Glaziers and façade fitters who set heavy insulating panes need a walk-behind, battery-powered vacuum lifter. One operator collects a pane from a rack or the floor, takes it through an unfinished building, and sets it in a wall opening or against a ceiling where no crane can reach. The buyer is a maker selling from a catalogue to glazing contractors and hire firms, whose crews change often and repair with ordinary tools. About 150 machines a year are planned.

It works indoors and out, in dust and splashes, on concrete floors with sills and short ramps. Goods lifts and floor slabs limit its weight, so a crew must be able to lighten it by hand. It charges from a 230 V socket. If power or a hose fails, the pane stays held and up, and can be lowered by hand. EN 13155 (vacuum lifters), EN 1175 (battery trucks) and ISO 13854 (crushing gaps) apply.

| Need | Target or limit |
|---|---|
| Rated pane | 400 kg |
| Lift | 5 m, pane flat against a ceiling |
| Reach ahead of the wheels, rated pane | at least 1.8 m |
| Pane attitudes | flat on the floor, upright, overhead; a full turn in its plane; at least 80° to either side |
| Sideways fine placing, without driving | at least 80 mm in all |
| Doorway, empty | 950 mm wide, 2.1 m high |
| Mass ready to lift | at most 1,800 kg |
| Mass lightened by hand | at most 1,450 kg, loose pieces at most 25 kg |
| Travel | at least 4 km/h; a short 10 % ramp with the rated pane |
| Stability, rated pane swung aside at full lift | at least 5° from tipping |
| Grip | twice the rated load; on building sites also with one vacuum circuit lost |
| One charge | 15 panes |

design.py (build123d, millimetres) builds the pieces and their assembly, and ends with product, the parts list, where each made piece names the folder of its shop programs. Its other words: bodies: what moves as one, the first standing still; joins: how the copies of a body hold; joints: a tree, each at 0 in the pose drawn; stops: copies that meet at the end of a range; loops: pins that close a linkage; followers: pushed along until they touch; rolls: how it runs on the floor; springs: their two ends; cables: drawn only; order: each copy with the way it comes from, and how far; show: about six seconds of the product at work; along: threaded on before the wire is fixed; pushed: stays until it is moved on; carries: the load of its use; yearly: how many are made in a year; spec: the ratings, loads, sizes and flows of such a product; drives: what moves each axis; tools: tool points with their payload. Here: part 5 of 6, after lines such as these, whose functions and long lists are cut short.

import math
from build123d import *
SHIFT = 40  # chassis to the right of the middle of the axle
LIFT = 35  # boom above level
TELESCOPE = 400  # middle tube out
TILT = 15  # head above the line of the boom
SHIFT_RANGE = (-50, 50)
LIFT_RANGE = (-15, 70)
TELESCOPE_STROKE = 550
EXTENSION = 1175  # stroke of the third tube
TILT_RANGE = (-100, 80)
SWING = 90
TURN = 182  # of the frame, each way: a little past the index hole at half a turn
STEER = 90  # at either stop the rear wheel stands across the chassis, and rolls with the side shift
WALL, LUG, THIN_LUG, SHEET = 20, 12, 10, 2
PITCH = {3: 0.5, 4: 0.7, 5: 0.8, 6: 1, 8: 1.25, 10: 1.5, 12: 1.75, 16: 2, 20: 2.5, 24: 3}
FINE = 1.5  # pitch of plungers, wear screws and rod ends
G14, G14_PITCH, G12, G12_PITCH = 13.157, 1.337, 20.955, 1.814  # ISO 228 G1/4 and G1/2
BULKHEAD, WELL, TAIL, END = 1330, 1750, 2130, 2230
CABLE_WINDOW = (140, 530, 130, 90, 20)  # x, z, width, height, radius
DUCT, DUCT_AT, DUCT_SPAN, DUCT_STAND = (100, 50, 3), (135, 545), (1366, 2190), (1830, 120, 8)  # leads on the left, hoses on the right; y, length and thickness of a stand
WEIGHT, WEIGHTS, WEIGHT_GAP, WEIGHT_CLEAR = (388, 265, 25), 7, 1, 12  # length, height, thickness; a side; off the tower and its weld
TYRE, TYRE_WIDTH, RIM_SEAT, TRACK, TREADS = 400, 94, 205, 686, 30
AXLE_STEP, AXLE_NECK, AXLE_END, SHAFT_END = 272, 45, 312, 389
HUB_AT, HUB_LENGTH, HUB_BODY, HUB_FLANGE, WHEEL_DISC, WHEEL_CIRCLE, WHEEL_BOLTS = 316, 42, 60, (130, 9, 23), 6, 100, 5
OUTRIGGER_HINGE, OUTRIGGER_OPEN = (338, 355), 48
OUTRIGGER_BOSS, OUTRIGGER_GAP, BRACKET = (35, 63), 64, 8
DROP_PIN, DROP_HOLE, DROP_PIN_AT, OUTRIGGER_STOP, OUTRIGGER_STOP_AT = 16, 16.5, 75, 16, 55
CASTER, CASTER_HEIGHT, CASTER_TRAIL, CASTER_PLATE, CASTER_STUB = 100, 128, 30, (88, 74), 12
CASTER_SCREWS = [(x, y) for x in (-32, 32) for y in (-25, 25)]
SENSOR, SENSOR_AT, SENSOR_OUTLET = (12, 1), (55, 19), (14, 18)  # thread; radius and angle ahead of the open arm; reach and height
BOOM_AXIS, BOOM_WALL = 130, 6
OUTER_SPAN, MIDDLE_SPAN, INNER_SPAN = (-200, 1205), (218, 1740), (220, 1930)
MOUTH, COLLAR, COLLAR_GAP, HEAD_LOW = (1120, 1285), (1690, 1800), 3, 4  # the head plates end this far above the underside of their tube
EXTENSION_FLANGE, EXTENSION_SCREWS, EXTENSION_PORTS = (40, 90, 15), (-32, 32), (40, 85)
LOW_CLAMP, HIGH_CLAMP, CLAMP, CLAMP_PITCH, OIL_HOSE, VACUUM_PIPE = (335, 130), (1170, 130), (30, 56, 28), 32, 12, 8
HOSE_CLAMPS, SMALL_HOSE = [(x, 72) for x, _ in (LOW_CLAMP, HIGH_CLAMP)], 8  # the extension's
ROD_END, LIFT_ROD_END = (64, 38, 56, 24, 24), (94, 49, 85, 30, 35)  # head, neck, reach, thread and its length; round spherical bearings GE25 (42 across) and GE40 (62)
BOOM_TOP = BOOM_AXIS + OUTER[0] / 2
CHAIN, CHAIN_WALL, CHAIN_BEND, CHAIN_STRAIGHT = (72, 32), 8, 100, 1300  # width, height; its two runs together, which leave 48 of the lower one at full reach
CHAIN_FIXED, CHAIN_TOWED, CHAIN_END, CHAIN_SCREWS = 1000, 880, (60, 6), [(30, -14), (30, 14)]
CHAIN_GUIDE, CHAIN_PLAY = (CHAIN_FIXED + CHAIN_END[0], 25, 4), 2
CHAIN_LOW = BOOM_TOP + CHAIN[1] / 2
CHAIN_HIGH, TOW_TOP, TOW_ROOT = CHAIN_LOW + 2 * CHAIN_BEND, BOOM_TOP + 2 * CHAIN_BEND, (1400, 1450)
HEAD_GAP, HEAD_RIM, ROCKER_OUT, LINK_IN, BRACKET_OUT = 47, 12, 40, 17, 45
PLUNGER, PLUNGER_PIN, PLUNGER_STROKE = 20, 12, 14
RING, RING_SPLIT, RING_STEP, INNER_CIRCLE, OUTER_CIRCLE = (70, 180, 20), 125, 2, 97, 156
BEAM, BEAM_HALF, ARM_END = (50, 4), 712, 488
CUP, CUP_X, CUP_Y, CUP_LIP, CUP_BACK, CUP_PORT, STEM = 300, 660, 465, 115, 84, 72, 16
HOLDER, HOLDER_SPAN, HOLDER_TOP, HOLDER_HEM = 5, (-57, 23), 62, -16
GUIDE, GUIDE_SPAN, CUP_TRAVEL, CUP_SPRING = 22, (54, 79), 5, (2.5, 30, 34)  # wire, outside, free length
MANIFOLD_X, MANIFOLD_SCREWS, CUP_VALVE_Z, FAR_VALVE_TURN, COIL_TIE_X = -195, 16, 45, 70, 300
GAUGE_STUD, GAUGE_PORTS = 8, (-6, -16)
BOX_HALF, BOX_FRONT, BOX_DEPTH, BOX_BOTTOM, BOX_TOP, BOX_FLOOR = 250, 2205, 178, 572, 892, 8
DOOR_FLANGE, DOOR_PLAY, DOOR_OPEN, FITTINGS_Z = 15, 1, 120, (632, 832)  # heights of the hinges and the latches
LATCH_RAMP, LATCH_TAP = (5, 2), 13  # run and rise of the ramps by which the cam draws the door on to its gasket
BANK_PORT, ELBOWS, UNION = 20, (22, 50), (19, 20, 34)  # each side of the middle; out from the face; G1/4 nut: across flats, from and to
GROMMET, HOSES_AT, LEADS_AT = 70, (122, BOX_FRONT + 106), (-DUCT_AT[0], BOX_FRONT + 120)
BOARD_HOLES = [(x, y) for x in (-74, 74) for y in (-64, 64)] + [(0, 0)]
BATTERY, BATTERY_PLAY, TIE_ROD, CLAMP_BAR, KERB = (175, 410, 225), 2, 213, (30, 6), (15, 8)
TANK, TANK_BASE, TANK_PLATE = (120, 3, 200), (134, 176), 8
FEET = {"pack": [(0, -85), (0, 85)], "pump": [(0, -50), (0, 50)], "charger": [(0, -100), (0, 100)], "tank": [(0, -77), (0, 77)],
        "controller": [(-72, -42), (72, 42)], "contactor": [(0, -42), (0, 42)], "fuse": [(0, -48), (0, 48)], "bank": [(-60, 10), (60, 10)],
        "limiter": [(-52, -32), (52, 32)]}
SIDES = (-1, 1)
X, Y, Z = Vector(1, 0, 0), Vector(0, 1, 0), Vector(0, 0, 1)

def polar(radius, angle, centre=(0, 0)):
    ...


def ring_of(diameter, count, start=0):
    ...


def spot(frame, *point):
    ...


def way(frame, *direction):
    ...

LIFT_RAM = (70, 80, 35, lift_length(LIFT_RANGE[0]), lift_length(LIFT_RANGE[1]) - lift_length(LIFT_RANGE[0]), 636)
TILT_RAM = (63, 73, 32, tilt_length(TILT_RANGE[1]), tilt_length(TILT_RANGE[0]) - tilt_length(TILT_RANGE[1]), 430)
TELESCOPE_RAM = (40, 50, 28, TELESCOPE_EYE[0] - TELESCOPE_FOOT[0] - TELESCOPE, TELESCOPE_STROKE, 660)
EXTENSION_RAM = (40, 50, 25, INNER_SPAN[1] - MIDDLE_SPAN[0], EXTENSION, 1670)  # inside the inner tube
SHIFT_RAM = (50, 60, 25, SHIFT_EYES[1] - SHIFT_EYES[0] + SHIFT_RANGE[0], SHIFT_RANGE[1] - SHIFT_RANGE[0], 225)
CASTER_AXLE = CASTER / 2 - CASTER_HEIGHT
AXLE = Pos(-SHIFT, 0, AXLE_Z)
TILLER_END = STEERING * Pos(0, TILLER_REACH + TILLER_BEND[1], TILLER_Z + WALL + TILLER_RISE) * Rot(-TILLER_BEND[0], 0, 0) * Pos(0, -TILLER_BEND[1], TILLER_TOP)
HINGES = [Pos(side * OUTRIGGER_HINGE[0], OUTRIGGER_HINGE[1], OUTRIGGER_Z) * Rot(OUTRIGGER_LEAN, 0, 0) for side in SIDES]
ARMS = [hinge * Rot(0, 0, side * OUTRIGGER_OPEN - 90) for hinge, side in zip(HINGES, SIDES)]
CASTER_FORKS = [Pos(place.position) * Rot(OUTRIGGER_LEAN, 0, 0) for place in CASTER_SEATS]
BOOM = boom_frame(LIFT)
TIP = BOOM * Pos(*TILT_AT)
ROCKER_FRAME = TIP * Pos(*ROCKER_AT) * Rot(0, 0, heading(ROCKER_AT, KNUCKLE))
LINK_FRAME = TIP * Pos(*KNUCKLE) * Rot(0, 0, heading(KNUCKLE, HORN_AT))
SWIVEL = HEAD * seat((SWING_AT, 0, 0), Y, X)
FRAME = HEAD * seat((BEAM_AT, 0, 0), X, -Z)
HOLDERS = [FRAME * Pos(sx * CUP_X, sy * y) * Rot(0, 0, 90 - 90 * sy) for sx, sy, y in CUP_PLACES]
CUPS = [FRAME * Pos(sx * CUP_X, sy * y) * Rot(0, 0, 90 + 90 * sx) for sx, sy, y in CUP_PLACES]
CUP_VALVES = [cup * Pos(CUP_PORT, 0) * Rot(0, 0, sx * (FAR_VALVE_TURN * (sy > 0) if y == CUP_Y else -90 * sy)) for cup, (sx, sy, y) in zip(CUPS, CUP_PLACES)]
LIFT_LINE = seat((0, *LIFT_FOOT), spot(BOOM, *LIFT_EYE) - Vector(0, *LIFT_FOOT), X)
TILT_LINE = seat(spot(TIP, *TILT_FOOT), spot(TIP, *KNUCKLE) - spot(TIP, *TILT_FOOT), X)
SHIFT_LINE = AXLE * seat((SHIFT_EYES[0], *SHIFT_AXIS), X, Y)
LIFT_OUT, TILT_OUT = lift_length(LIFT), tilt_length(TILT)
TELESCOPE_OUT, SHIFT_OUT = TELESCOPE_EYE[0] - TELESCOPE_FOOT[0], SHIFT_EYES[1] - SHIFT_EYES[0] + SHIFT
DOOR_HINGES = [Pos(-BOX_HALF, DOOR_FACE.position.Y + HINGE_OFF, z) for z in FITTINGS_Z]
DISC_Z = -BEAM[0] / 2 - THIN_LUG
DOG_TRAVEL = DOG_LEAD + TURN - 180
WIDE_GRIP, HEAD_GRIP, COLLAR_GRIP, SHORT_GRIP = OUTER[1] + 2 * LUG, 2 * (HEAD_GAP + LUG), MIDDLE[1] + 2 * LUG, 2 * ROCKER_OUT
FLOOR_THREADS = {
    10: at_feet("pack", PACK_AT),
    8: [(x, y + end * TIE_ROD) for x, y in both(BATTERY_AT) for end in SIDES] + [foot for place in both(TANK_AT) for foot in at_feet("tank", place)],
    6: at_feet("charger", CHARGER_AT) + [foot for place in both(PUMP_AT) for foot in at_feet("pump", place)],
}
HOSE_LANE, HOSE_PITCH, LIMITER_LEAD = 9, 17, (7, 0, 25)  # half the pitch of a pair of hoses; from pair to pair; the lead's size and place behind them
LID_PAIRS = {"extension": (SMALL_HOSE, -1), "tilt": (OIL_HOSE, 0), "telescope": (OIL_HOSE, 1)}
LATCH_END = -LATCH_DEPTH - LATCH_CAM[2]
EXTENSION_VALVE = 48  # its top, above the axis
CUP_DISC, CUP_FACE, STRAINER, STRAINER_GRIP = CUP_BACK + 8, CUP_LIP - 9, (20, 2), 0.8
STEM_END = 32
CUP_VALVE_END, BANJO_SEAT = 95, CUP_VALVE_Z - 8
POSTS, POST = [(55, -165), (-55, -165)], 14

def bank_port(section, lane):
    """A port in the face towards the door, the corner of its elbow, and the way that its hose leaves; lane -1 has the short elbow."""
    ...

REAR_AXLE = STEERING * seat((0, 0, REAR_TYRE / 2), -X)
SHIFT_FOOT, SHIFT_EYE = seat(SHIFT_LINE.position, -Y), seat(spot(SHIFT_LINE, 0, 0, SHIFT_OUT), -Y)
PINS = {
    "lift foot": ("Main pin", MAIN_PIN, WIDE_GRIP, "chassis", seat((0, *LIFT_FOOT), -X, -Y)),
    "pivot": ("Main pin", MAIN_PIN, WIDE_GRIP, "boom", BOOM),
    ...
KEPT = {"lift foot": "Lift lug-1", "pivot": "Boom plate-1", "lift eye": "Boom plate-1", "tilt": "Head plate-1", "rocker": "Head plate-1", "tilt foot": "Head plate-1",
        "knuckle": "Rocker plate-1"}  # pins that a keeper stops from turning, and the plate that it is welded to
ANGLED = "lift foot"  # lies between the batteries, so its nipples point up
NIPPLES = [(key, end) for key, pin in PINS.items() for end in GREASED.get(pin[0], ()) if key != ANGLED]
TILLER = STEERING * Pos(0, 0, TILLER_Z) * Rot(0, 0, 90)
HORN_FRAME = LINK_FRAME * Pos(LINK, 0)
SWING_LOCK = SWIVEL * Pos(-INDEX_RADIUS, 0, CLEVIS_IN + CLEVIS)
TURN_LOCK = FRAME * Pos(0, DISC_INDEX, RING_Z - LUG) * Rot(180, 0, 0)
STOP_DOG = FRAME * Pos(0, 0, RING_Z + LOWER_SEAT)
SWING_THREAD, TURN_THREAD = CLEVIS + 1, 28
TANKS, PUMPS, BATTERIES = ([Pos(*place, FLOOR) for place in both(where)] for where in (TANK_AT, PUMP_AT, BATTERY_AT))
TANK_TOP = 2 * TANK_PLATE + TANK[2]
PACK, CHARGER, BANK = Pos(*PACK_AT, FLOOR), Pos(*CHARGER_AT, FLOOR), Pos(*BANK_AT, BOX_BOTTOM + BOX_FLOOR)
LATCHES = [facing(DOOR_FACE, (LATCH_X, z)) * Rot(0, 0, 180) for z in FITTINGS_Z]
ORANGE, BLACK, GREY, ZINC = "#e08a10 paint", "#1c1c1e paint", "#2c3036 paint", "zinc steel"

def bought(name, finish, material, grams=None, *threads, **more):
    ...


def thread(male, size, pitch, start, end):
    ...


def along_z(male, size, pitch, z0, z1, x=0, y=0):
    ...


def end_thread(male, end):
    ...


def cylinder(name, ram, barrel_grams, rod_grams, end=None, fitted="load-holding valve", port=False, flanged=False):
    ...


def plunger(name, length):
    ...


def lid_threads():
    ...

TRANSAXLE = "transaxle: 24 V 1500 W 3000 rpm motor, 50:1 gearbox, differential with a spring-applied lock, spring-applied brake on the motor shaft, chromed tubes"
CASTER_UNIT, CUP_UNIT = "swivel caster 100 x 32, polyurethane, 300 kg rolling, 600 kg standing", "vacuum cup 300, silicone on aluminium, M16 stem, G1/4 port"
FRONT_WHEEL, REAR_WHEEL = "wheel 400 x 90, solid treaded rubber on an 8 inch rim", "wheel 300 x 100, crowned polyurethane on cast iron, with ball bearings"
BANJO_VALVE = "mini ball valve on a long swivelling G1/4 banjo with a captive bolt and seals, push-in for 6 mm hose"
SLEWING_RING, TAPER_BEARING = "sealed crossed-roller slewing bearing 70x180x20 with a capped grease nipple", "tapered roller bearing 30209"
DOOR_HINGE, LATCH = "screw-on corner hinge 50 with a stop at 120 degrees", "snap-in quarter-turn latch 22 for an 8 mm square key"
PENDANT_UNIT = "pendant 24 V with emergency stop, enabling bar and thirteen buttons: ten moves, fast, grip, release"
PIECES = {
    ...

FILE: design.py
    "Latch spindle": bought(LATCH, ZINC, "steel", None, along_z(False, 5, PITCH[5], LATCH_END, LATCH_END + LATCH_TAP)),
    "Latch cam": bought("cranked cam 33 for a quarter-turn latch", ZINC, "steel"),
    "End cap": bought("ribbed insert for 50 x 50 x 4 tube", "black plastic", "LDPE"),
    "Floor grommet": bought("grommet for a 70 mm hole in 8 mm plate", "black rubber", "rubber EPDM"),
    "Lid grommet": bought("split sealing grommet IP54 for six hoses and a lead, 70 mm hole in 2 mm sheet", "black rubber", "rubber EPDM"),
    "Partition grommet": bought("grommet for a 28 mm hole in 2 mm sheet", "black rubber", "rubber NBR"),
    "Port grommet": bought("grommet for a 32 mm hole in a 6 mm wall", "black rubber", "rubber NBR"),
    "Door gasket": bought("self-adhesive closed-cell foam strip 22 x 3, cut to length", "black rubber", "foam"),
    "Hose grommet": bought("sleeve grommet for a 32 mm hole in 20 mm plate", "black rubber", "rubber EPDM"),
    "Column grommet": bought("grommet for a 16 mm hole in a 3 mm wall", "black rubber", "rubber EPDM"),
    "Edge trim": bought("edge trim for 20 mm plate, cut to length", "black rubber", "rubber EPDM"),

    "Floor trim": bought("edge trim for 8 mm plate, cut to length", "black rubber", "rubber EPDM"),
    "Duct trim": bought("edge trim for 3 mm sheet, cut to length", "black rubber", "rubber EPDM"),
    "Sensor grommet": bought("sleeve grommet for a 16 mm hole in 20 mm plate", "black rubber", "rubber EPDM"),
    "Cable gland": {"bought": "GLAND M16", "finish": "black plastic"},
    "Bearing cone": bought(TAPER_BEARING, "steel", "bearing steel 100Cr6", 310),
    "Bearing cup": bought(TAPER_BEARING, "steel", "bearing steel 100Cr6", 170),
    "Ring nipple": bought(SLEWING_RING, "#e08a10 plastic", "steel", 10),
    "Slewing inner ring": bought(SLEWING_RING, "blackened steel", "bearing steel 100Cr6", 1150),
    "Slewing outer ring": bought(SLEWING_RING, "blackened steel", "bearing steel 100Cr6", 1750, *[along_z(False, 8, PITCH[8], 0, RING[2] - RING_STEP, *hole) for hole in ring_of(OUTER_CIRCLE, 8)]),
    **plunger("Swing plunger", SWING_THREAD),
    **plunger("Rotation plunger", TURN_THREAD),
    **cylinder("Lift", LIFT_RAM, 12000, 6000, LIFT_ROD_END, "counterbalance valve and a 25 MPa pressure sensor, 4 to 20 mA, on the barrel", port=True),
    **cylinder("Telescope", TELESCOPE_RAM, 5000, 5200, ROD_END, "load-holding valve and a steady lug at the gland", port=True),
    **cylinder("Extension", EXTENSION_RAM, 11000, 7000, fitted="load-holding valve, stop tube, guide block and a flange at each end", flanged=True),
    **cylinder("Tilt", TILT_RAM, 7000, 3200, ROD_END),
    **cylinder("Shift", SHIFT_RAM, 3100, 1500),
    "Lift rod end": bought("hydraulic rod end, 40 mm spherical plain bearing, M30x1.5", BLACK, "steel", 2100, end_thread(False, LIFT_ROD_END)),
    "Rod end": bought("hydraulic rod end, 25 mm maintenance-free spherical plain bearing, M24x1.5", BLACK, "steel", 720, end_thread(False, ROD_END)),
    "Transaxle": bought(TRANSAXLE, "#8c8e90 steel", "steel", 36000, thread(True, AXLE_NECK - 3, FINE, (1 - AXLE_STEP - WALL, 0, 0), (-AXLE_END, 0, 0))),
    "Half shaft": bought(TRANSAXLE, "steel", "alloy steel 42CrMo4", 2700, along_z(True, 20, PITCH[20], HUB_AT + HUB_LENGTH - 1, SHAFT_END)),
    "Front tyre": bought(FRONT_WHEEL, "#38342f rubber", "rubber NR", 9500),
    "Front rim": bought(FRONT_WHEEL, "dark grey paint", "steel", 2700),
    "Rear tyre": bought(REAR_WHEEL, "black rubber", "polyurethane", 3800),
    "Rear wheel": bought(REAR_WHEEL, "dark grey paint", "cast iron", 10500),
    "Caster top": bought(CASTER_UNIT, ZINC, "steel", 350),
    "Caster fork": bought(CASTER_UNIT, "blackened steel", "steel", 450),
    "Caster wheel": bought(CASTER_UNIT, "#cf7a3c plastic", "polyurethane", 650),
    "Tiller head": bought("tiller head 24 V with throttle, horn and belly switch", "black plastic", "PA6-GF30", 2400),
    "Cup pad": bought(CUP_UNIT, "#e4e6ea rubber", "silicone", 950),
    "Cup strainer": bought("push-in strainer 20 for a vacuum cup", "stainless steel", "stainless steel 304"),
    "Cup disc": bought(CUP_UNIT, "aluminium", "aluminium", 950, along_z(True, STEM, PITCH[16], GUIDE_SPAN[0] - 0.5, STEM_END), along_z(False, G14, G14_PITCH, CUP_BACK, CUP_DISC, CUP_PORT)),
    "Cup valve": bought(BANJO_VALVE, "#5a5a58 steel", "brass", 120),
    "Banjo bolt": bought(BANJO_VALVE, "#5a5a58 steel", "brass", 45, along_z(True, G14, G14_PITCH, CUP_BACK - 3, CUP_DISC - 1)),
    "Vacuum gauge": bought("two-needle vacuum gauge 50, rubber-guarded, on an M8 stud, two push-in ports for 4 mm hose", "black plastic", "ABS", 130, along_z(True, GAUGE_STUD, PITCH[GAUGE_STUD], 0, -10)),
    "Manifold": bought("two-circuit vacuum manifold with a hose-break valve in each supply port and 6 mm push-in ports for four cup hoses", "aluminium", "aluminium", 70),
    "Power pack": bought("hydraulic power pack 24 V 2200 W, 12 L, with start contactor and 23 MPa relief valve", BLACK, "steel", 32000),
    "Valve bank": bought("five-section solenoid valve bank 24 V 30 W, with port reliefs, flow controls, a creep valve and G1/4 swivel elbows", "aluminium", "aluminium", 11500,
                         *[along_z(False, 8, PITCH[8], 0, 16, *foot) for foot in FEET["bank"]]),
    "Lowering valve": bought("emergency lowering valve with two G1/4 ports towards the door: its lever pumps the pilot of the counterbalance valve", ZINC, "steel", 800, *lid_threads()),
    "Lowering lever": bought("valve hand lever M8", "black plastic", "steel", 110, along_z(True, 8, PITCH[8], 0, -10)),
    "Vacuum pump": bought("diaphragm vacuum pump 24 V 60 W", "aluminium", "aluminium", 1700),
    "Vacuum block": bought("vacuum valve block 24 V 5 W: check valve, filter with water trap, pump switch, cup switch, latching grip and release valve with a position contact", "aluminium", "aluminium", 650, along_z(True, G12, G12_PITCH, 0, -12)),
    "Battery": bought("sealed lead-acid battery 12 V 120 Ah", "dark grey plastic", "ABS", 35000, *[along_z(False, 8, PITCH[8], BATTERY[2] + POST, BATTERY[2] + POST - 12, *place) for place in POSTS]),
    "Battery cushion": bought("self-adhesive sponge rubber strip 3 x 8, squeezed to 2", "black rubber", "rubber EPDM"),
    "Terminal fuse": bought("triple terminal fuse holder with 300 A, 30 A and 20 A fuses and an insulating cap", "red plastic", "PBT-GF30", 170),
    "Charger": bought("battery charger 24 V 18 A, double-insulated, with interlock contact", "aluminium", "aluminium", 2800),
    "Traction controller": bought("traction controller 24 V 250 A with inhibit and creep inputs, and brake and contactor outputs", "black plastic", "aluminium", 1100),
    "Main contactor": bought("contactor 24 V 250 A", "black plastic", "PBT-GF30", 550),
    "Main fuse": bought("fuse 250 A in its holder", "black plastic", "PBT-GF30", 150),
    "Stop switch": bought("emergency stop battery switch 24 V 250 A", "black plastic", "PBT-GF30", 480, *lid_threads()),
    "Stop knob": bought("mushroom knob 55, M8", "#cc1f1a plastic", "PA6", 50, along_z(True, 8, PITCH[8], 0, -10)),
    "Battery indicator": bought("battery indicator 24 V, snap-in", "black plastic", "ABS", 70),
    "Key switch": bought("key switch 24 V 10 A, snap-in", "black plastic", "PA6", 45),
    "Vacuum alarm": bought("flashing buzzer 24 V 0.5 W with a stand-by cell that sounds it when its supply fails, snap-in", "red plastic", "PC", 45),
    "Vacuum lamp": bought("green LED lamp 24 V 0.5 W, snap-in", "green plastic", "PC", 15),
    "Release button": bought("guarded push button 24 V 3 A, snap-in", "yellow plastic", "PA6", 25),
    "Charging socket": bought("earthed inlet with a 10 A fuse for the charger's lead, snap-in", "blue plastic", "PA6", 30),
    "Load limiter": bought("rated capacity limiter 24 V 5 W with angle sensor, 3 m draw-wire length sensor, display and three relay outputs", "black plastic", "aluminium", 1600),
    "Outrigger sensor": bought("inductive proximity switch M12x1, 24 V, 4 mm range", ZINC, "brass", 30, along_z(True, *SENSOR, 0, -BRACKET)),
    "Pendant": bought(PENDANT_UNIT, "yellow plastic", "ABS", 680),
    "Pendant stop": bought(PENDANT_UNIT, "#cc1f1a plastic", "PA6", 20),
    "Pendant magnet": {"bought": "MAGNET 40x6"},
}
PIECES["Floor"]["threads"] = [along_z(False, size, PITCH[size], WALL, 0, *place) for size, places in FLOOR_THREADS.items() for place in places]


def each(piece, *numbers):
    return [f"{piece}-{n}" for n in numbers]


def first(piece, count):
    return each(piece, *range(1, count + 1))


def numbered(n, *pieces):
    return [f"{piece}-{n}" for piece in pieces]


def pin_set(key):
    """The copies at one pin: the pin, its circlip and its nipples."""
    piece, size = PINS[key][:2]
    rank = lambda field, value: [name for name, pin in PINS.items() if pin[field] == value].index(key) + 1
    nipples = first("Angle nipple", 2) if key == ANGLED else [f"Grease nipple-{n + 1}" for n, (name, _) in enumerate(NIPPLES) if name == key]
    return [f"{piece}-{rank(0, piece)}", f"Circlip {size}-{rank(1, size)}", *nipples]


def put(copies, direction=Z, travel=100):
    return {"put": [copies] if isinstance(copies, str) else copies, "from": direction, "travel": travel}


def from_both(copies, direction, travel=100):
    """The first half of the copies from this side, the second half from the other."""
    half = len(copies) // 2
    return [put(copies[:half], direction, travel), put(copies[half:], -direction, travel)]


def group(name, *steps):
    return {"group": name, "steps": list(steps)}


def pin_in(key):
    _, _, grip, _, place = PINS[key]
    pin, clip, *nipples = pin_set(key)
    up = way(place, 0, 0, 1)
    return [put(pin, up, grip + 15), put(clip, -up, 15), *[put(name, end * up, 15) for name, end in zip(nipples, (1, -1))]]


LEFT = -X
OUT, OVER = way(BOOM, 1, 0, 0), way(BOOM, 0, 1, 0)
NORMAL, BEHIND = way(FRAME, 0, 0, 1), way(FRAME, 0, 1, 0)
HANDS = ("left", "right")
DOOR_DEVICES = ["Battery indicator-1", "Key switch-1", "Vacuum alarm-1", *first("Vacuum lamp", 2), "Release button-1", "Charging socket-1"]


def outrigger_steps(n):
    along, up = way(ARMS[n - 1], 1, 0, 0), way(ARMS[n - 1], 0, 0, 1)
    bolts = [{"put": [f"Caster bolt-{4 * n - 3 + k}"], "path": [-13 * up, 2 * way(ARMS[n - 1], *hole)]} for k, hole in enumerate(CASTER_SCREWS)]
    return [group(f"outrigger {n}", put(f"Outrigger arm-{n}"), put(f"Outrigger boss-{n}", up), put(f"Outrigger cap-{n}", along), put(f"Caster stub-{n}", -up), put(f"Caster plate-{n}", -up),
                  put([f"Caster top-{n}", f"Caster fork-{n}", f"Caster wheel-{n}"], -up), *bolts),
            put(f"@outrigger {n}", along, 200), *pin_in(f"{HANDS[n - 1]} hinge"), put(f"Drop pin-{n}", up)]


def wheel_steps(n):
    out = SIDES[n - 1] * X
    return [put(f"Hub key-{n}", Y, 20), put(f"Wheel hub-{n}", out), put(f"Hub washer-{n}", out), put(f"Hub nut-{n}", out), put([f"Front rim-{n}", f"Front tyre-{n}"], out, 120),
            put(each("Wheel bolt", *range(5 * n - 4, 5 * n + 1)), out)]


def cup_steps(n):
    across = way(HOLDERS[n - 1], 1, 0, 0)
    return [group(f"cup {n}", put(f"Cup holder-{n}"), put(f"Cup guide-{n}", NORMAL), put(f"Cup spring-{n}", NORMAL), put([f"Cup disc-{n}", f"Cup pad-{n}"], NORMAL), put(f"Cup strainer-{n}", NORMAL),
                  put(f"Cup nut-{n}", -NORMAL), put([f"Cup valve-{n}", f"Banjo bolt-{n}"], -NORMAL)),
            put(f"@cup {n}", NORMAL), put(each("Holder bolt", 2 * n - 1, 2 * n), across), put(each("Holder nut", 2 * n - 1, 2 * n), -across, 20)]


def pad_steps(start):
    return [put(f"{piece}-{start + k}", out, 20) for piece in ("Pad shim", "Slide pad") for k, out in enumerate((OVER, -OVER, LEFT, X))]


def keepers(plate):
    return [f"Pin keeper-{n}" for n, host in enumerate(KEPT.values(), 1) if host == plate]


def weight_step(n, side, k):
    """A weight that stands under a duct is lowered beside it and slid in."""
    aside = (WEIGHTS - 1 - k) * (WEIGHT[2] + WEIGHT_GAP)
    return {"put": [f"Counterweight-{n * WEIGHTS + k + 1}"], "path": [side * aside * X, 330 * Z]} if aside else put(f"Counterweight-{(n + 1) * WEIGHTS}", Z, 330)


# Tower, lift foot and nose are each welded and bored in line on the mill, and then welded into the chassis with a bar through their bores
ORDER = [
    group("tower", put("Tower cheek-1"), put(["Tower front-1", "Tower back-1"], X), put("Tower cheek-2", X), put("Pivot boss-1", X, 150)),
    group("lift foot", put("Lift lug-1"), put(first("Lug tie", 2), X), put("Lift lug-2", X), put(keepers("Lift lug-1"), LEFT)),
    group("nose", put("Front plate-1"), put("Right cheek-1", -Y), put("Chassis lug-1", LEFT), put("Left cheek-1", -Y), put("Nose plate-1", -Y)),
    put("Floor-1"), put("@tower"), put("@lift foot"), put(first("Battery kerb", 2)), put("Well plate-1", Y), put("Bulkhead-1"), put("@nose", -Y),
    *from_both(first("Side plate", 2), LEFT), put(first("Side ballast", 2), Z, 300), put("Deck-1", Y, 500), put("Ballast-1", Y, 150), put("Ballast-2", Y),
    put(first("Steering stop", 2)), put(first("Box leg", 2)), put(first("Duct stand", 2)), put(first("Cable duct", 2)),
    *from_both(each("Outrigger bracket", 1, 3), LEFT), put(first("Outrigger stop", 4)), *from_both(each("Outrigger bracket", 2, 4), LEFT),
    *from_both(first("Pivot bush", 2), LEFT), put("Hose grommet-1", Y, 30), put(first("Edge trim", 2), -Y, 30), *from_both(each("Duct trim", 1, 3, 2, 4), -Y, 8),
    *from_both(first("Sensor grommet", 2), LEFT, 30), put(first("Outrigger sensor", 2), way(HINGES[0], 0, 0, 1), 30),
    *[group(f"carrier {n}", put(f"Axle carrier-{n}"), put(f"Axle bush-{n}", -side * X), put(f"Wiper-{n}", side * X)) for n, side in zip((1, 2), SIDES)],
    put(["Transaxle-1", *first("Half shaft", 2)], -Z, 300), *from_both(["@carrier 1", "@carrier 2"], LEFT, 320), *from_both(first("Carrier screw", 6), LEFT, 40),
    put("Reaction bar-1", X, 350), *from_both(first("Bar washer", 2), X, 20), *from_both(first("Bar bolt", 2), X, 30),
    group("shift arm", put("Shift arm-1"), put("Arm lug-1", X)), put("@shift arm", LEFT, 150), put("Axle nut-1", LEFT, 120),
    put(["Shift barrel-1", "Shift rod-1"], Z, 150), *pin_in("shift foot"), *pin_in("shift eye"), *wheel_steps(1), *wheel_steps(2),
    group("steering head", put("Steering housing-1"), put("Bearing cup-1", -Z), put("Bearing cup-2"), put("Steering nipple-1", Y, 20)), put("@steering head", -Z, 350), put(first("Housing screw", 4)),
    group("fork", put("Fork crown-1"), put(first("Fork leg", 2), -Z), put("Kingpin-1"), put(first("Fork screw", 4), -Z, 40), put("Lip seal-1", Z, 240), put("Bearing cone-1", Z, 230),
          put(["Rear wheel-1", "Rear tyre-1"], -Z, 250), *pin_in("rear axle")),
    put("@fork", -Z, 400), put("Bearing cone-2"), {"put": ["Tiller key-1"], "path": [[0, 5, 0], [0, 0, 90]]}, put("Lip seal-2"),
    group("tiller", put("Tiller arm-1"), put(["Tiller hub-1", "Tiller column-1"]), put("Column grommet-1", -Y, 20),
          put("Tiller head-1", way(TILLER_END, 0, 0, 1)), put("Column bolt-1", X), put("Column nut-1", LEFT)),
    {"put": ["@tiller"], "path": [[0, 0, 95], [0, 400, 0]]}, put("Tiller washer-1"), put("Tiller nut-1"),
    *outrigger_steps(1), *outrigger_steps(2),
    *[weight_step(n, side, k) for n, side in enumerate(SIDES) for k in range(WEIGHTS)], put("Weight rod-1", X, 600), *from_both(each("Bar washer", 3, 4), X), *from_both(each("Bar bolt", 3, 4), X),
    group("lift cylinder", put(["Lift barrel-1", "Lift rod-1", "Lift port-1"]), put("Lift rod end-1", way(LIFT_LINE, 0, 0, 1))), put("@lift cylinder", Z, 500), *pin_in("lift foot"),
    *[group(f"tank {n}", put(f"Tank base-{n}"), put(f"Tank tube-{n}"), put(f"Tank lid-{n}"), put(f"Vacuum block-{n}")) for n in (1, 2)],
    put("@tank 1", Z, 300), put("@tank 2", Z, 300), put(first("Tank screw", 4), Z, 300), put(["Charger-1", *first("Vacuum pump", 2)], Z, 300), put(first("Foot screw", 6), Z, 300),
    put("Power pack-1", Z, 300), put(first("Pack screw", 2), Z, 300),
    put(first("Battery cushion", 2), Z, 300), put(first("Battery", 2), Z, 300), put(first("Tie rod", 4), Z, 300), put(first("Battery bar", 2)), put(first("Tie nut", 4)), put("Terminal fuse-1"), put("Terminal bolt-1"),
    group("box shell", put("Box shell-1"), {"put": first("Clinch nut", 4), "path": [[20, 0, 0], [0, 60, 0]]}),
    group("control box", put("Box floor-1"), put("Box panel-1"), put("@box shell", Z, 350), put("Box partition-1", Y, 200), put("Box lid-1"), put("Door frame-1", Y),
          put(["Floor grommet-1", "Floor trim-1"], -Z, 20), put("Lid grommet-1"), put("Partition grommet-1", X, 20),
          put(["Traction controller-1", "Main contactor-1", "Main fuse-1"], Y, 200), put(first("Panel screw", 6), Y, 200), put("Earth screw-1", Y, 200),
          put(first("Standoff", len(BOARD_HOLES)), Y, 200), put("Relay board-1", Y, 200), put(first("Board screw", len(BOARD_HOLES)), Y, 200),
          {"put": ["Stop switch-1", "Lowering valve-1"], "path": [[0, 0, -35], [0, 180, 0]]}, put(first("Lid screw", 4)), put(["Stop knob-1", "Lowering lever-1"]),
          {"put": ["Valve bank-1"], "path": [[0, 0, 16], [0, 180, 0]]}, put(first("Bank bolt", 2), -Z),
          {"put": ["Tie mount-1"], "path": [[30, 0, 0], [0, 130, 0]]}, {"put": ["Tie mount-2"], "path": [[0, 0, -30], [0, 130, 0]]}, put("Door gasket-1", Y)),
    put("@control box", Z, 100), put(first("Box bolt", 4), -Z, 60),
    group("door", put("Box door-1"), put("Pendant cradle-1", Y), put(each("Clinch nut", 5, 6, 7, 8), -Y), put([*DOOR_DEVICES, "Cable gland-1", "Earth stud-1"], Y),
          put(["Gland nut-1", "Earth nut-1", "Tie mount-3"], -Y), *[put(numbered(n, "Door leaf", "Box leaf"), Y) for n in (1, 2)], put(each("Hinge screw", 5, 6, 7, 8), Y),
          *[put(numbered(n, "Latch body", "Latch spindle"), Y) for n in (1, 2)], put(first("Latch cam", 2), -Y), put(first("Latch screw", 2), -Y)),
    {"put": ["@door"], "path": [[-12, 0, 0], [0, 80, 0]]}, put(first("Hinge screw", 4), LEFT),
    group("pendant", put(["Pendant-1", "Pendant stop-1"]), put(first("Pendant magnet", 2), -Y)), put("@pendant", Y, 50),
    group("hood", put("Hood top-1"), *from_both(["Left shoulder-1", "Right shoulder-1"], LEFT), *from_both(first("Hood side", 2), LEFT), put("Hood front-1", -Y)),
    put("Nose cover-1", -Y, 400), put(first("Cover screw", 2), -Y), *from_both(each("Cover screw", 3, 4), LEFT, 30),
    {"put": ["@hood"], "path": [[0, 0, 50], [0, -500, 0], [0, 0, 200]]}, *from_both(first("Hood screw", 6), LEFT),
    group("inner tube", put("Inner tube-1"), put("Tube collar-1", OUT, 200), put("Tube cap-1", OUT), *from_both(first("Head plate", 2), LEFT), put(keepers("Head plate-1"), LEFT), put("Tow arm-1", OVER),
          put(["Extension barrel-1", "Extension rod-1"], -OUT, 1750), put(first("Flange screw", 2), OUT, 40), put(first("Port grommet", 2), OVER, 20), *pad_steps(5)),
    group("middle tube", put("Middle tube-1"), put("Anchor plate-1", -OUT), *from_both(first("Collar plate", 2), LEFT), put("Wear boss-2", OVER), *pad_steps(1),
          put("@inner tube", OUT, 1800), put(each("Flange screw", 3, 4), -OUT), put("Wear screw-6", OVER, 30), *from_both(each("Wear screw", 7, 8, 9, 10), LEFT),
          *from_both(first("Slide nipple", 2), LEFT), put("Collar shoe-1", -OVER), *pin_in("collar shoe")),
    group("telescope cylinder", put(["Telescope barrel-1", "Telescope rod-1", "Telescope port-1"]), put("Rod end-1", OUT)),
    group("boom", put("Outer tube-1"), put("Tail cap-1", -OUT), *from_both(first("Boom plate", 2), LEFT), put(keepers("Boom plate-1"), LEFT), *from_both(first("Mouth cheek", 2), LEFT),
          put("Mouth tie-1", OUT), put("Wear boss-1", OVER), put(first("Steady lug", 2), -OVER), put(first("Chain guide", 2), OVER),
          put("Chain end-1", OVER), put(first("Chain screw", 2), OVER), put("@middle tube", OUT, 1150),
          put("Wear screw-1", OVER), *from_both(each("Wear screw", 2, 3, 4, 5), LEFT), put("Mouth shoe-1", -OVER), *pin_in("mouth shoe"),
          put("@telescope cylinder", -OVER, 200), put(first("Foot spacer", 2) + first("Rod spacer", 2), -OVER, 200), *pin_in("telescope foot"), *pin_in("telescope eye"),
          put("Steady bolt-1", LEFT), put("Steady nut-1", X, 20),
          put(first("Vacuum clamp", 2), LEFT), put(first("Pipe clamp", 2) + first("Hose clamp", 2), X), put(each("Clamp screw", 1, 3), LEFT), put(each("Clamp screw", 2, 4, 5, 6), X),
          put(["Chain end-2", "Load limiter-1"], OVER), put(each("Chain screw", 3, 4) + first("Limiter screw", 2), OVER), put("Wire screw-1", LEFT)),
    put("@boom", OVER, 300), *pin_in("pivot"), put(first("Lift spacer", 2), -OUT, 180), *pin_in("lift eye"),
    group("rocker", put("Rocker tube-1"), *from_both(first("Rocker plate", 2), LEFT), put(keepers("Rocker plate-1"), LEFT), *from_both(first("Rocker bush", 2), LEFT)),
    group("link", put("Link sleeve-1"), *from_both(first("Link plate", 2), LEFT), *from_both(first("Link bush", 2), X, 14)),
    group("bracket", put("Bracket plate-1"), put(["Front clevis-1", "Rear clevis-1"], X), put("Bracket web-1", X), put("Bracket plate-2", X),
          *from_both(first("Bracket bush", 2), LEFT), *from_both(first("Horn bush", 2), X, 20)),
    group("tilt cylinder", put(["Tilt barrel-1", "Tilt rod-1"]), put("Rod end-2", way(TILT_LINE, 0, 0, 1))),
    group("tilt linkage", put("@bracket"), put("@link", OVER, 150), put("Horn pin-1", X), put("Spring pin-1", way(HORN_FRAME, 0, 1, 0)),
          put("@rocker", -OVER, 150), put("@tilt cylinder", OVER), *pin_in("knuckle")),
    put("@tilt linkage", OVER, 350), *pin_in("tilt"), *pin_in("rocker"), *pin_in("tilt foot"),
    group("swing block", put("Swing hub-1"), *from_both(["Front index plate-1", "Rear index plate-1"], -BEHIND), put("Swing stop-1", BEHIND), put("Lower disc-1", NORMAL),
          *from_both(first("Swing bush", 2), BEHIND), put(first("Dowel", 2), NORMAL), put("Stop dog-1", NORMAL), put(first("Dog screw", 2), -NORMAL, 40)),
    group("frame", put("Crossbeam-1"), put("Top disc-1", -NORMAL), put("Rotation stop-1", -BEHIND), put(each("Cup arm", 1, 3), -BEHIND), put(each("Cup arm", 2, 4), BEHIND),
          *from_both(first("End cap", 2), LEFT), *from_both(each("End cap", 3, 5, 4, 6), -BEHIND), put("Vacuum gauge-1", NORMAL), put("Manifold-1", -BEHIND), put(first("Manifold screw", 2), -BEHIND),
          put(["Slewing inner ring-1", "Slewing outer ring-1", "Ring nipple-1"], -NORMAL), put(first("Inner ring screw", 6), -NORMAL), put("@swing block", -NORMAL),
          put(first("Outer ring screw", 8), -NORMAL, 40), put(["Rotation plunger-1", "Rotation plunger pin-1"], -NORMAL)),
    put("@frame", NORMAL, 200), *pin_in("swing"), put(["Swing plunger-1", "Swing plunger pin-1"], BEHIND, 50),
    *[step for n in range(1, 9) for step in cup_steps(n)],
]


def pinned(body):
    return [copy for key, pin in PINS.items() if pin[3] == body for copy in pin_set(key)]


def copies_in(steps):
    return [copy for step in steps for copy in (copies_in(step["steps"]) if "group" in step else step["put"]) if not copy.startswith("@")]


def all_of(*pieces):
    return [copy for copy in copies_in(ORDER) if copy.rpartition("-")[0] in pieces]


def pads(*numbers):
    return [copy for n in numbers for copy in numbered(n, "Pad shim", "Slide pad")]


MOVING = {
    **{f"{hand} wheel": numbered(n, "Half shaft", "Hub key", "Wheel hub", "Hub washer", "Hub nut", "Front rim", "Front tyre") + each("Wheel bolt", *range(5 * n - 4, 5 * n + 1)) for n, hand in enumerate(HANDS, 1)},
    "fork": all_of("Fork crown", "Fork leg", "Kingpin", "Fork screw", "Bearing cone", "Tiller key", "Tiller hub", "Tiller arm", "Tiller washer", "Tiller nut", "Tiller column",
                   "Column grommet", "Tiller head", "Column bolt", "Column nut") + pinned("fork"),
    "rear wheel": all_of("Rear wheel", "Rear tyre"),
    **{f"{hand} outrigger": numbered(n, "Outrigger arm", "Outrigger boss", "Outrigger cap", "Caster stub", "Caster plate", "Caster top") + each("Caster bolt", *range(4 * n - 3, 4 * n + 1)) for n, hand in enumerate(HANDS, 1)},
    **{f"{hand} {piece.lower()}": numbered(n, piece) for n, hand in enumerate(HANDS, 1) for piece in ("Caster fork", "Caster wheel", "Drop pin")},
    "door": all_of("Box door", "Door leaf", "Latch body", "Cable gland", "Gland nut", "Earth stud", "Earth nut", "Pendant cradle", "Pendant", "Pendant stop", "Pendant magnet")
            + DOOR_DEVICES + each("Hinge screw", 5, 6, 7, 8) + each("Clinch nut", 5, 6, 7, 8) + ["Tie mount-3"],
    **{f"latch {n}": numbered(n, "Latch spindle", "Latch cam", "Latch screw") for n in (1, 2)},
    "shift barrel": all_of("Shift barrel"),
    "shift rod": all_of("Shift rod"),
    "lift barrel": all_of("Lift barrel", "Lift port"),
    "lift rod": all_of("Lift rod", "Lift rod end"),
    "boom": all_of("Outer tube", "Tail cap", "Boom plate", "Mouth cheek", "Mouth tie", "Mouth shoe", "Steady lug", "Steady bolt", "Steady nut", "Pipe clamp", "Vacuum clamp", "Clamp screw",
                   "Lift spacer", "Foot spacer", "Telescope barrel", "Telescope port", "Hose clamp", "Chain guide", "Load limiter", "Limiter screw")
            + ["Wear boss-1", "Chain end-1"] + first("Chain screw", 2) + first("Wear screw", 5) + keepers("Boom plate-1") + pinned("boom"),
    "middle": all_of("Middle tube", "Anchor plate", "Collar plate", "Slide nipple", "Collar shoe", "Rod spacer", "Telescope rod", "Extension rod") + ["Rod end-1", "Wear boss-2"]
              + pads(1, 2, 3, 4) + each("Wear screw", 6, 7, 8, 9, 10) + each("Flange screw", 3, 4) + pinned("middle"),
    "inner": all_of("Inner tube", "Tube collar", "Tube cap", "Head plate", "Extension barrel", "Port grommet", "Tow arm", "Wire screw") + ["Chain end-2"] + each("Chain screw", 3, 4)
             + pads(5, 6, 7, 8) + first("Flange screw", 2) + keepers("Head plate-1") + pinned("inner"),
    "tilt barrel": all_of("Tilt barrel"),
    "tilt rod": ["Tilt rod-1", "Rod end-2"],
    "rocker": all_of("Rocker plate", "Rocker tube", "Rocker bush") + keepers("Rocker plate-1") + pinned("rocker"),
    "link": all_of("Link plate", "Link sleeve", "Link bush", "Horn pin", "Spring pin"),
    "bracket": all_of("Bracket plate", "Bracket web", "Bracket bush", "Horn bush", "Front clevis", "Rear clevis", "Swing plunger") + pinned("bracket"),
    "swing plunger": all_of("Swing plunger pin"),
    "swing block": all_of("Front index plate", "Rear index plate", "Swing stop", "Swing hub", "Swing bush", "Lower disc", "Dowel", "Rotation plunger", "Slewing outer ring", "Ring nipple", "Outer ring screw"),
    "rotation plunger": all_of("Rotation plunger pin"),
    "stop dog": all_of("Stop dog", "Dog screw"),
    "frame": all_of("Crossbeam", "Cup arm", "Top disc", "Rotation stop", "End cap", "Vacuum gauge", "Manifold", "Manifold screw", "Slewing inner ring", "Inner ring screw", "Cup holder", "Cup guide", "Cup spring", "Holder bolt", "Holder nut"),
    **{f"cup {n}": numbered(n, "Cup disc", "Cup pad", "Cup strainer", "Cup nut", "Cup valve", "Banjo bolt") for n in range(1, 9)},
}
ON_AXLE = all_of("Transaxle", "Shift arm", "Arm lug", "Axle nut") + pinned("axle")
BODIES = {"axle": ON_AXLE, "chassis": [copy for copy in copies_in(ORDER) if not any(copy in body for body in (ON_AXLE, *MOVING.values()))], **MOVING}


def joined(how, copy, *others):
    return [[copy, other, how] for other in others]


def in_pairs(how, copies, others):
    return [[copy, other, how] for copy, other in zip(copies, others)]


SIDE_PLATES, TOWER_CHEEKS = first("Side plate", 2), first("Tower cheek", 2)
# Screws that have no lock nut go in with threadlocker. The cross bolts of the cup holders, the steady and the tiller head carry shear, and are only snug.
# Welds are MAG fillets, and TIG corner seams on hood and box; the tiller hub is welded from above only.
# The outrigger bosses and the rotation stop are welded in a hand-ground bevel and dressed flush
JOINS = [
    *[join for copy in ("Floor-1", "Front plate-1", "Bulkhead-1", "Well plate-1", "Deck-1", "Ballast-1", "Ballast-2") for join in joined("weld", copy, *SIDE_PLATES)],
    *joined("weld", "Floor-1", "Front plate-1", "Bulkhead-1", "Well plate-1", *TOWER_CHEEKS, *first("Lift lug", 2), *first("Battery kerb", 2)),
    *[join for copy in ("Tower front-1", "Tower back-1", "Pivot boss-1", "Well plate-1") for join in joined("weld", copy, *TOWER_CHEEKS)],
    *[join for copy in first("Lug tie", 2) for join in joined("weld", copy, *first("Lift lug", 2))],
    *in_pairs("weld", first("Side ballast", 2), SIDE_PLATES), *in_pairs("weld", first("Pin keeper", len(KEPT)), KEPT.values()),
    *joined("weld", "Deck-1", "Well plate-1", *first("Steering stop", 2), *first("Box leg", 2), *first("Duct stand", 2)),
    *in_pairs("weld", first("Cable duct", 2), first("Duct stand", 2)), *in_pairs("press", first("Duct trim", 4), each("Cable duct", 1, 1, 2, 2)),
    *joined("weld", "Outer tube-1", *first("Chain guide", 2)), *joined("weld", "Tow arm-1", *first("Head plate", 2)),
    *[join for copy in ("Front plate-1", "Nose plate-1") for join in joined("weld", copy, "Left cheek-1", "Right cheek-1")],
    ["Chassis lug-1", "Right cheek-1", "weld"], ["Arm lug-1", "Shift arm-1", "weld"], *joined("weld", "Tiller arm-1", "Tiller hub-1", "Tiller column-1"),
    *in_pairs("weld", first("Outrigger bracket", 4), each("Side plate", 1, 1, 2, 2)),
    *in_pairs("weld", 2 * first("Outrigger stop", 4), each("Outrigger bracket", 1, 1, 3, 3, 2, 2, 4, 4)),
    *[join for n in (1, 2) for join in joined("weld", f"Outrigger arm-{n}", *numbered(n, "Outrigger boss", "Outrigger cap", "Caster stub"))],
    *in_pairs("weld", first("Caster plate", 2), first("Caster stub", 2)),
    *[join for n in (1, 2) for join in joined("weld", f"Tank tube-{n}", *numbered(n, "Tank base", "Tank lid"))],
    *joined("weld", "Fork crown-1", *first("Fork leg", 2)),
    *joined("weld", "Hood top-1", "Left shoulder-1", "Right shoulder-1", "Hood front-1"), *in_pairs("weld", first("Hood side", 2), ["Left shoulder-1", "Right shoulder-1"]),
    *joined("weld", "Hood front-1", *first("Hood side", 2)),
    *joined("weld", "Box floor-1", "Box shell-1", "Box panel-1"), ["Box lid-1", "Box shell-1", "weld"], ["Pendant cradle-1", "Box door-1", "weld"],
    *[join for copy in ("Box partition-1", "Door frame-1") for join in joined("weld", copy, "Box floor-1", "Box shell-1", "Box lid-1")],
    *in_pairs("weld", first("Wear boss", 2), ["Outer tube-1", "Middle tube-1"]),
    *joined("weld", "Outer tube-1", "Tail cap-1", *first("Steady lug", 2), *first("Boom plate", 2), *first("Mouth cheek", 2)), *joined("weld", "Mouth tie-1", *first("Mouth cheek", 2)),
    *joined("weld", "Middle tube-1", "Anchor plate-1", *first("Collar plate", 2)), *joined("weld", "Inner tube-1", "Tube collar-1", "Tube cap-1"),
    *[join for copy in ("Tube collar-1", "Tube cap-1") for join in joined("weld", copy, *first("Head plate", 2))],
    *joined("weld", "Rocker tube-1", *first("Rocker plate", 2)), *joined("weld", "Link sleeve-1", *first("Link plate", 2)),
    *[join for copy in ("Front clevis-1", "Rear clevis-1") for join in joined("weld", copy, *first("Bracket plate", 2))],
    *joined("weld", "Bracket web-1", "Front clevis-1", "Rear clevis-1", *first("Bracket plate", 2)),
    *[join for copy in ("Swing hub-1", "Lower disc-1") for join in joined("weld", copy, "Front index plate-1", "Rear index plate-1")], ["Swing stop-1", "Rear index plate-1", "weld"],
    *joined("weld", "Crossbeam-1", "Top disc-1", *first("Cup arm", 4)), ["Rotation stop-1", "Top disc-1", "weld"], *in_pairs("weld", first("Cup guide", 8), first("Cup holder", 8)),
    *joined("press", "Pivot boss-1", *first("Pivot bush", 2)), *joined("press", "Rocker tube-1", *first("Rocker bush", 2)), *joined("press", "Swing hub-1", *first("Swing bush", 2)),
    *in_pairs("press", first("Link bush", 2), first("Link plate", 2)), *in_pairs("press", first("Bracket bush", 2) + first("Horn bush", 2), 2 * first("Bracket plate", 2)),
    *joined("press", "Spring pin-1", "Link sleeve-1", "Horn pin-1"),
    *[join for n in (1, 2) for join in joined("press", f"Axle carrier-{n}", *numbered(n, "Axle bush", "Wiper"))],
    *joined("press", "Steering housing-1", *first("Bearing cup", 2), *first("Lip seal", 2)), ["Kingpin-1", "Bearing cone-1", "press"], *joined("press", "Lower disc-1", *first("Dowel", 2)),
    *in_pairs("press", first("Slide pad", 8), 4 * ["Middle tube-1"] + 4 * ["Inner tube-1"]),
    *in_pairs("press", first("End cap", 6), ["Crossbeam-1"] * 2 + first("Cup arm", 4)), *in_pairs("press", first("Cup strainer", 8), first("Cup pad", 8)),
    *[[*pin_set(key)[1::-1], "snap"] for key in PINS],
    *in_pairs("press", first("Clinch nut", 8), 4 * ["Box shell-1"] + 4 * ["Box door-1"]), *in_pairs("glue", first("Tie mount", 3), ["Box shell-1", "Box lid-1", "Box door-1"]),
    *joined("snap", "Box door-1", *DOOR_DEVICES, *first("Latch body", 2)), ["Door gasket-1", "Door frame-1", "glue"], ["Lid grommet-1", "Box lid-1", "snap"],
    *joined("glue", "Pendant-1", *first("Pendant magnet", 2)), *joined("magnet", "Box door-1", *first("Pendant magnet", 2)),
    *in_pairs("glue", first("Battery cushion", 2), first("Battery kerb", 2)),
    *joined("rests", "Floor-1", *first("Counterweight", 2 * WEIGHTS)),
]


def joint(name, kind, on, moves, frame, travel=None, axis=(0, 0, 1), **more):
    return {"name": name, "type": kind, "on": on, "moves": moves, "at": frame.position, "axis": way(frame, *axis), **({"range": travel} if travel else {}), **more}


def from_pose(limits, pose):
    return [limits[0] - pose, limits[1] - pose]


def stroke(ram, length):
    return from_pose((ram[3], ram[3] + ram[4]), length)


FOLD, DROP_OUT = 180 - OUTRIGGER_OPEN, 100
JOINTS = [
    *[joint(f"{hand} wheel", "hinge", "axle", f"{hand} wheel", AXLE * Pos(side * TRACK / 2, 0, 0), axis=(1, 0, 0)) for hand, side in zip(HANDS, SIDES)],
    # With the tiller at a stop the rear wheel rolls sideways with the chassis; at any other angle it stays where it stands, and the front tyres scrub as the machine turns about it.
    # The brake holds only the motor, so the differential lock, which springs in with it, keeps one front wheel from rolling forward and the other back
    joint("side shift", "slide", "axle", "chassis", AXLE, from_pose(SHIFT_RANGE, SHIFT), (1, 0, 0)),
    joint("shift cylinder", "hinge", "axle", "shift barrel", SHIFT_FOOT),
    joint("shift stroke", "slide", "shift barrel", "shift rod", SHIFT_LINE, stroke(SHIFT_RAM, SHIFT_OUT)),
    joint("steering", "hinge", "chassis", "fork", TILLER, [-STEER, STEER], holds_by="hand"),
    joint("rear wheel", "hinge", "fork", "rear wheel", REAR_AXLE, axis=(0, 0, -1)),
    *[j for n, (hand, side) in enumerate(zip(HANDS, SIDES)) for j in (
        joint(f"{hand} drop pin", "slide", "chassis", f"{hand} drop pin", ARMS[n] * Pos(DROP_PIN_AT, 0), [0, DROP_OUT], comes_out=True),
        joint(f"{hand} outrigger", "hinge", "chassis", f"{hand} outrigger", HINGES[n], [0, FOLD], (0, 0, side), after={f"{hand} drop pin": DROP_OUT}, holds_by=[f"Drop pin-{n + 1}", f"Outrigger arm-{n + 1}"]),
        joint(f"{hand} caster swivel", "hinge", f"{hand} outrigger", f"{hand} caster fork", CASTER_FORKS[n]),
        joint(f"{hand} caster wheel", "hinge", f"{hand} caster fork", f"{hand} caster wheel", CASTER_FORKS[n] * Pos(0, -CASTER_TRAIL, CASTER_AXLE), axis=(1, 0, 0)))],

    joint("door", "hinge", "chassis", "door", DOOR_HINGES[0], [0, DOOR_OPEN], after={"latch 1": 90, "latch 2": 90, "steering": -STEER}, holds_by=["Latch cam-1", "Door frame-1"]),
    *[joint(f"latch {n}", "hinge", "door", f"latch {n}", place, [0, 90], holds_by=[f"Latch cam-{n}", "Door frame-1"]) for n, place in enumerate(LATCHES, 1)],
    joint("lift", "hinge", "chassis", "boom", BOOM, from_pose(LIFT_RANGE, LIFT)),
    joint("lift cylinder", "hinge", "chassis", "lift barrel", LIFT_LINE, axis=(1, 0, 0)),
    joint("lift stroke", "slide", "lift barrel", "lift rod", LIFT_LINE, stroke(LIFT_RAM, LIFT_OUT)),
    joint("telescope", "slide", "boom", "middle", BOOM * Pos(MOUTH[1], BOOM_AXIS), from_pose((0, TELESCOPE_STROKE), TELESCOPE), (1, 0, 0)),
    joint("extension", "slide", "middle", "inner", BOOM * Pos(COLLAR[1], BOOM_AXIS), [0, EXTENSION], (1, 0, 0)),
    joint("tilt", "hinge", "inner", "bracket", TIP, from_pose(TILT_RANGE, TILT)),
    joint("rocker", "hinge", "inner", "rocker", ROCKER_FRAME),
    joint("link", "hinge", "rocker", "link", LINK_FRAME),
    joint("tilt cylinder", "hinge", "inner", "tilt barrel", TILT_LINE, axis=(1, 0, 0)),
    joint("tilt stroke", "slide", "tilt barrel", "tilt rod", TILT_LINE, stroke(TILT_RAM, TILT_OUT)),
    joint("swing lock", "slide", "bracket", "swing plunger", SWING_LOCK, [0, PLUNGER_STROKE], holds_by=["Swing plunger pin-1", "Swing plunger-1"]),
    joint("swing", "hinge", "bracket", "swing block", SWIVEL, [-SWING, SWING], after={"swing lock": PLUNGER_STROKE}, holds_by=["Swing plunger pin-1", "Rear index plate-1"]),
    joint("rotation lock", "slide", "swing block", "rotation plunger", TURN_LOCK, [0, PLUNGER_STROKE], holds_by=["Rotation plunger pin-1", "Rotation plunger-1"]),
    # The stop and its dog keep the twin coil from winding more than half a turn round the head
    joint("rotation", "hinge", "swing block", "frame", FRAME * Pos(0, 0, DISC_Z), [-TURN, TURN], after={"rotation lock": PLUNGER_STROKE}, holds_by=["Rotation plunger pin-1", "Top disc-1"]),
    joint("stop dog", "hinge", "swing block", "stop dog", STOP_DOG, [-DOG_TRAVEL, DOG_TRAVEL]),
    *[joint(f"cup {n}", "slide", "frame", f"cup {n}", cup * Pos(0, 0, HOLDER_TOP), [-CUP_TRAVEL, 0]) for n, cup in enumerate(CUPS, 1)],
]

WHITE, HOSE, RED, LEAD, EARTH = "#e6e6e2 plastic", "black rubber", "#a81c18 rubber", "#4a4c50 plastic", "#9ab820 plastic"
BEND, COIL = 4, 21  # radii, the first in diameters


def cable(d, finish, *route):
    """A cable along these corners, each rounded as far as its legs allow. A name among them is the body that carries what follows, and a number the radius of the next corner."""
    body, radii, corners = "chassis", {}, []
    for item in route:
        if isinstance(item, str):
            body = item
        elif isinstance(item, int):
            radii[len(corners)] = item
        else:
            corners.append((body, Vector(item)))
    legs = [b - a for (_, a), (_, b) in zip(corners, corners[1:])]
    rooms = [leg.length if k in (0, len(legs) - 1) else leg.length / 2 for k, leg in enumerate(legs)]
    through = [[*corners[0], legs[0].normalized()]]
    for k, (body, corner) in enumerate(corners[1:-1]):
        cut = min(radii.get(k + 1, BEND * d) * math.tan(math.radians(legs[k].get_angle(legs[k + 1])) / 2), *rooms[k:k + 2])
        through += [[body, corner + side * cut * leg.normalized(), leg.normalized()] for side, leg in zip(SIDES, legs[k:k + 2])]
    through.append([*corners[-1], legs[-1].normalized()])
    return {"d": d, "finish": finish, "through": [point for k, point in enumerate(through) if not k or (point[1] - through[k - 1][1]).length > 1]}


def coil(frame, turns, up, *spine, radius=COIL):
    """Six corners a turn round a curve through these points; the first lies towards up."""
    curve, count, corners = Edge.make_spline(on(frame, *spine)), round(6 * turns), []
    for k in range(count + 1):
        along = curve % (k / count)
        side = along.cross(way(frame, *up)).normalized()
        u, v = polar(radius / math.cos(math.radians(30)), 60 * k)
        corners.append(curve @ (k / count) + u * side.cross(along) + v * side)
    return corners


def on(frame, *points):
    return [spot(frame, *point) for point in points]


def cup_hose(n, *route):
    return cable(6, WHITE, f"cup {n}", spot(CUP_VALVES[n - 1], CUP_VALVE_END, 0, CUP_VALVE_Z), "frame", *route)


def inner_hose(n):
    """From an inner cup to a tee at the valve of the outer cup beside it."""
    return cup_hose(n, spot(CUP_VALVES[n - 1], CUP_VALVE_END + 40, 0, CUP_VALVE_Z), f"cup {n - 4}", spot(CUP_VALVES[n - 5], CUP_VALVE_END, 0, CUP_VALVE_Z))


def over_the_beam(x):
    return on(FRAME, (x, 36, -4), (x, 36, 42), (x, -33, 42), (x, -33, 16))


def beam_tie(x):
    near = BEAM[0] / 2 + 3.5
    return cable(2.5, WHITE, "frame", *on(FRAME, (x, 0, -near), (x, near + 3, -near), (x, near + 3, near), (x, -near - 10, near), (x, -near - 10, -near), (x, -1, -near)))


def gauge_hose(port, z, tee):
    """From the back of the gauge along the beam, to a tee in the hose of one of the far cups."""
    back, top = BEAM[0] / 2 + 2.5, BEAM[0] / 2 + 10
    return cable(4, WHITE, "frame", *on(FRAME, (port, 32, top), (port, 62, top), (port - 30, 50, z), (port - 70, back, z), (tee + 30, back, z), (tee, 33, z)))


def clamp_hole(clamp, side, lane, along=0):
    return spot(BOOM, clamp[0] + along, clamp[1] + lane * CLAMP_PITCH / 2, -side * (WIDE_GRIP / 2 + CLAMP[2] / 2 + 3))


def vacuum_line(lane):
    """One circuit from the manifold to its reservoir: twin coil, pipe along the boom, hose down the tower."""
    turns = coil(BOOM, 24, Y, *[(x + 3.5 * lane, y, z) for x, y, z in ((2550, 105, 182), (1940, 55, 165), (1300, 115, 128))])
    x, z, tank = -CABLE_WINDOW[0] + 40, CABLE_WINDOW[1] - 27 + 5 * lane, TANKS[lane > 0]
    return [cable(6, WHITE, "frame", *on(FRAME, (MANIFOLD_X + 4 * lane, -33, -16), (MANIFOLD_X + 4 * lane, -33, -36), (MANIFOLD_X + 4 * lane, -95, -105)),
                  "bracket", *turns[:24], "inner", *turns[24:90], "boom", *turns[90:], clamp_hole(HIGH_CLAMP, -1, lane, 60), clamp_hole(HIGH_CLAMP, -1, lane)),
            cable(VACUUM_PIPE, "#4a3022 plastic", "boom", clamp_hole(HIGH_CLAMP, -1, lane), clamp_hole(LOW_CLAMP, -1, lane)),
            cable(6, WHITE, "boom", clamp_hole(LOW_CLAMP, -1, lane), clamp_hole(LOW_CLAMP, -1, lane, -220), "chassis", (-62, 1730 + 10 * lane, 900), (-60, 1560 + 10 * lane, z + 90),
                  (-64, 1440, z), (x, 1375, z), (x, 700, z), *on(tank, (0, 130, TANK_TOP + 70), (0, 80, TANK_TOP + 33), (0, 30, TANK_TOP + 33))),
            cable(6, WHITE, *on(tank, (22, 30, TANK_TOP + 33), (22, TANK[0], TANK_TOP + 33)), *on(PUMPS[lane > 0], (-15, 0, 190), (-15, 0, 110)))]


def union(section, lane):
    _, corner, leaves = bank_port(section, lane)
    return spot(BANK, *(corner + leaves * UNION[2]))


def along_duct(start, across, above):
    """Down through the slot in the floor of the box, and through the right duct and window."""
    x, z = DUCT_AT[0] + across, DUCT_AT[1] + above
    return [start, (start.X, start.Y, z), (x, DUCT_SPAN[1] + 25, z), (x, BULKHEAD - 25, z)]


def through_lid(section, lane, rise):
    """Up through the lid, and far enough above it to follow the boom through its range."""
    start, x, y = union(section, lane), HOSES_AT[0] + LID_PAIRS[section][1] * HOSE_PITCH, HOSES_AT[1] + lane * HOSE_LANE
    return [start, start + 22 * Z, (x, y, BOX_TOP - 45), (x, y, BOX_TOP + rise + HOSE_LANE * lane), "boom"]


def chain_loop(across):
    """The loop rolls along its guides at half the speed of the inner tube, so that the length of what it holds stays the same."""
    back = (CHAIN_FIXED + CHAIN_TOWED - CHAIN_STRAIGHT) / 2 - CHAIN_BEND
    return [CHAIN_BEND, spot(BOOM, back, CHAIN_LOW, across), CHAIN_BEND, spot(BOOM, back, CHAIN_HIGH, across), "inner"]


def chain_side(side):
    across = side * (CHAIN[0] - CHAIN[1]) / 2
    return cable(CHAIN[1], "black plastic", "boom", spot(BOOM, CHAIN_FIXED, CHAIN_LOW, across), *chain_loop(across), spot(BOOM, CHAIN_TOWED, CHAIN_HIGH, across))


def to_the_head(section, lane, rise, clamps, turn, across):
    """Along the right of the boom, over its mouth and back into the energy chain"""
    low, high = clamps
    mouth = clamp_hole(high, 1, lane, turn - high[0])
    return [*through_lid(section, lane, rise), clamp_hole(low, 1, lane, -20 - low[0]) + 8 * X, clamp_hole(low, 1, lane, -160), mouth,
            *on(BOOM, (turn, BOOM_TOP + CHAIN[1], -mouth.X), (CHAIN_GUIDE[0] + 50, CHAIN_LOW, across)), *chain_loop(across)]


TILT_PORT = TILT_RAM[1] / 2 + 22
TILT_LOOPS = {1: [(995, CHAIN_HIGH, -21), (1035, CHAIN_HIGH, -155), (1225, 420, -180), (1465, 410, -177), (1690, 390, -157)],
              -1: [(1020, CHAIN_HIGH, -7), (1060, CHAIN_HIGH, -140), (1220, 430, -155), (1575, 440, -150), (1890, 455, -135)]}
TILT_ENDS = {1: [(22, TILT_PORT, 165)], -1: [(0, TILT_PORT + 80, TILT_RAM[5] - 47), (0, TILT_PORT + 20, TILT_RAM[5] - 47)]}


def tilt_hose(lane):
    loop = TILT_LOOPS[lane]
    return cable(OIL_HOSE, HOSE, *to_the_head("tilt", lane, 260, (LOW_CLAMP, HIGH_CLAMP), 1260 - 25 * lane, loop[0][2]), *on(BOOM, *loop), "tilt barrel", *on(TILT_LINE, *TILT_ENDS[lane]))


def extension_hose(lane):
    """From the energy chain along the tow arm, and down between the tilt cylinder and the left head plate"""
    across, beside, port = 15 - 5 * lane, (TILT_RAM[1] / 2 + HEAD_GAP) / 2, INNER_SPAN[1] - EXTENSION_PORTS[lane > 0]
    return cable(SMALL_HOSE, HOSE, *to_the_head("extension", lane, 220, HOSE_CLAMPS, 1310 - 7 * lane, across),
                 *on(BOOM, (TOW_ROOT[1] + 30, CHAIN_HIGH, across), (port - 260, 385, beside), (port - 75, 245, beside), (port, BOOM_AXIS + 92, 0), (port, BOOM_AXIS + EXTENSION_VALVE, 0)))
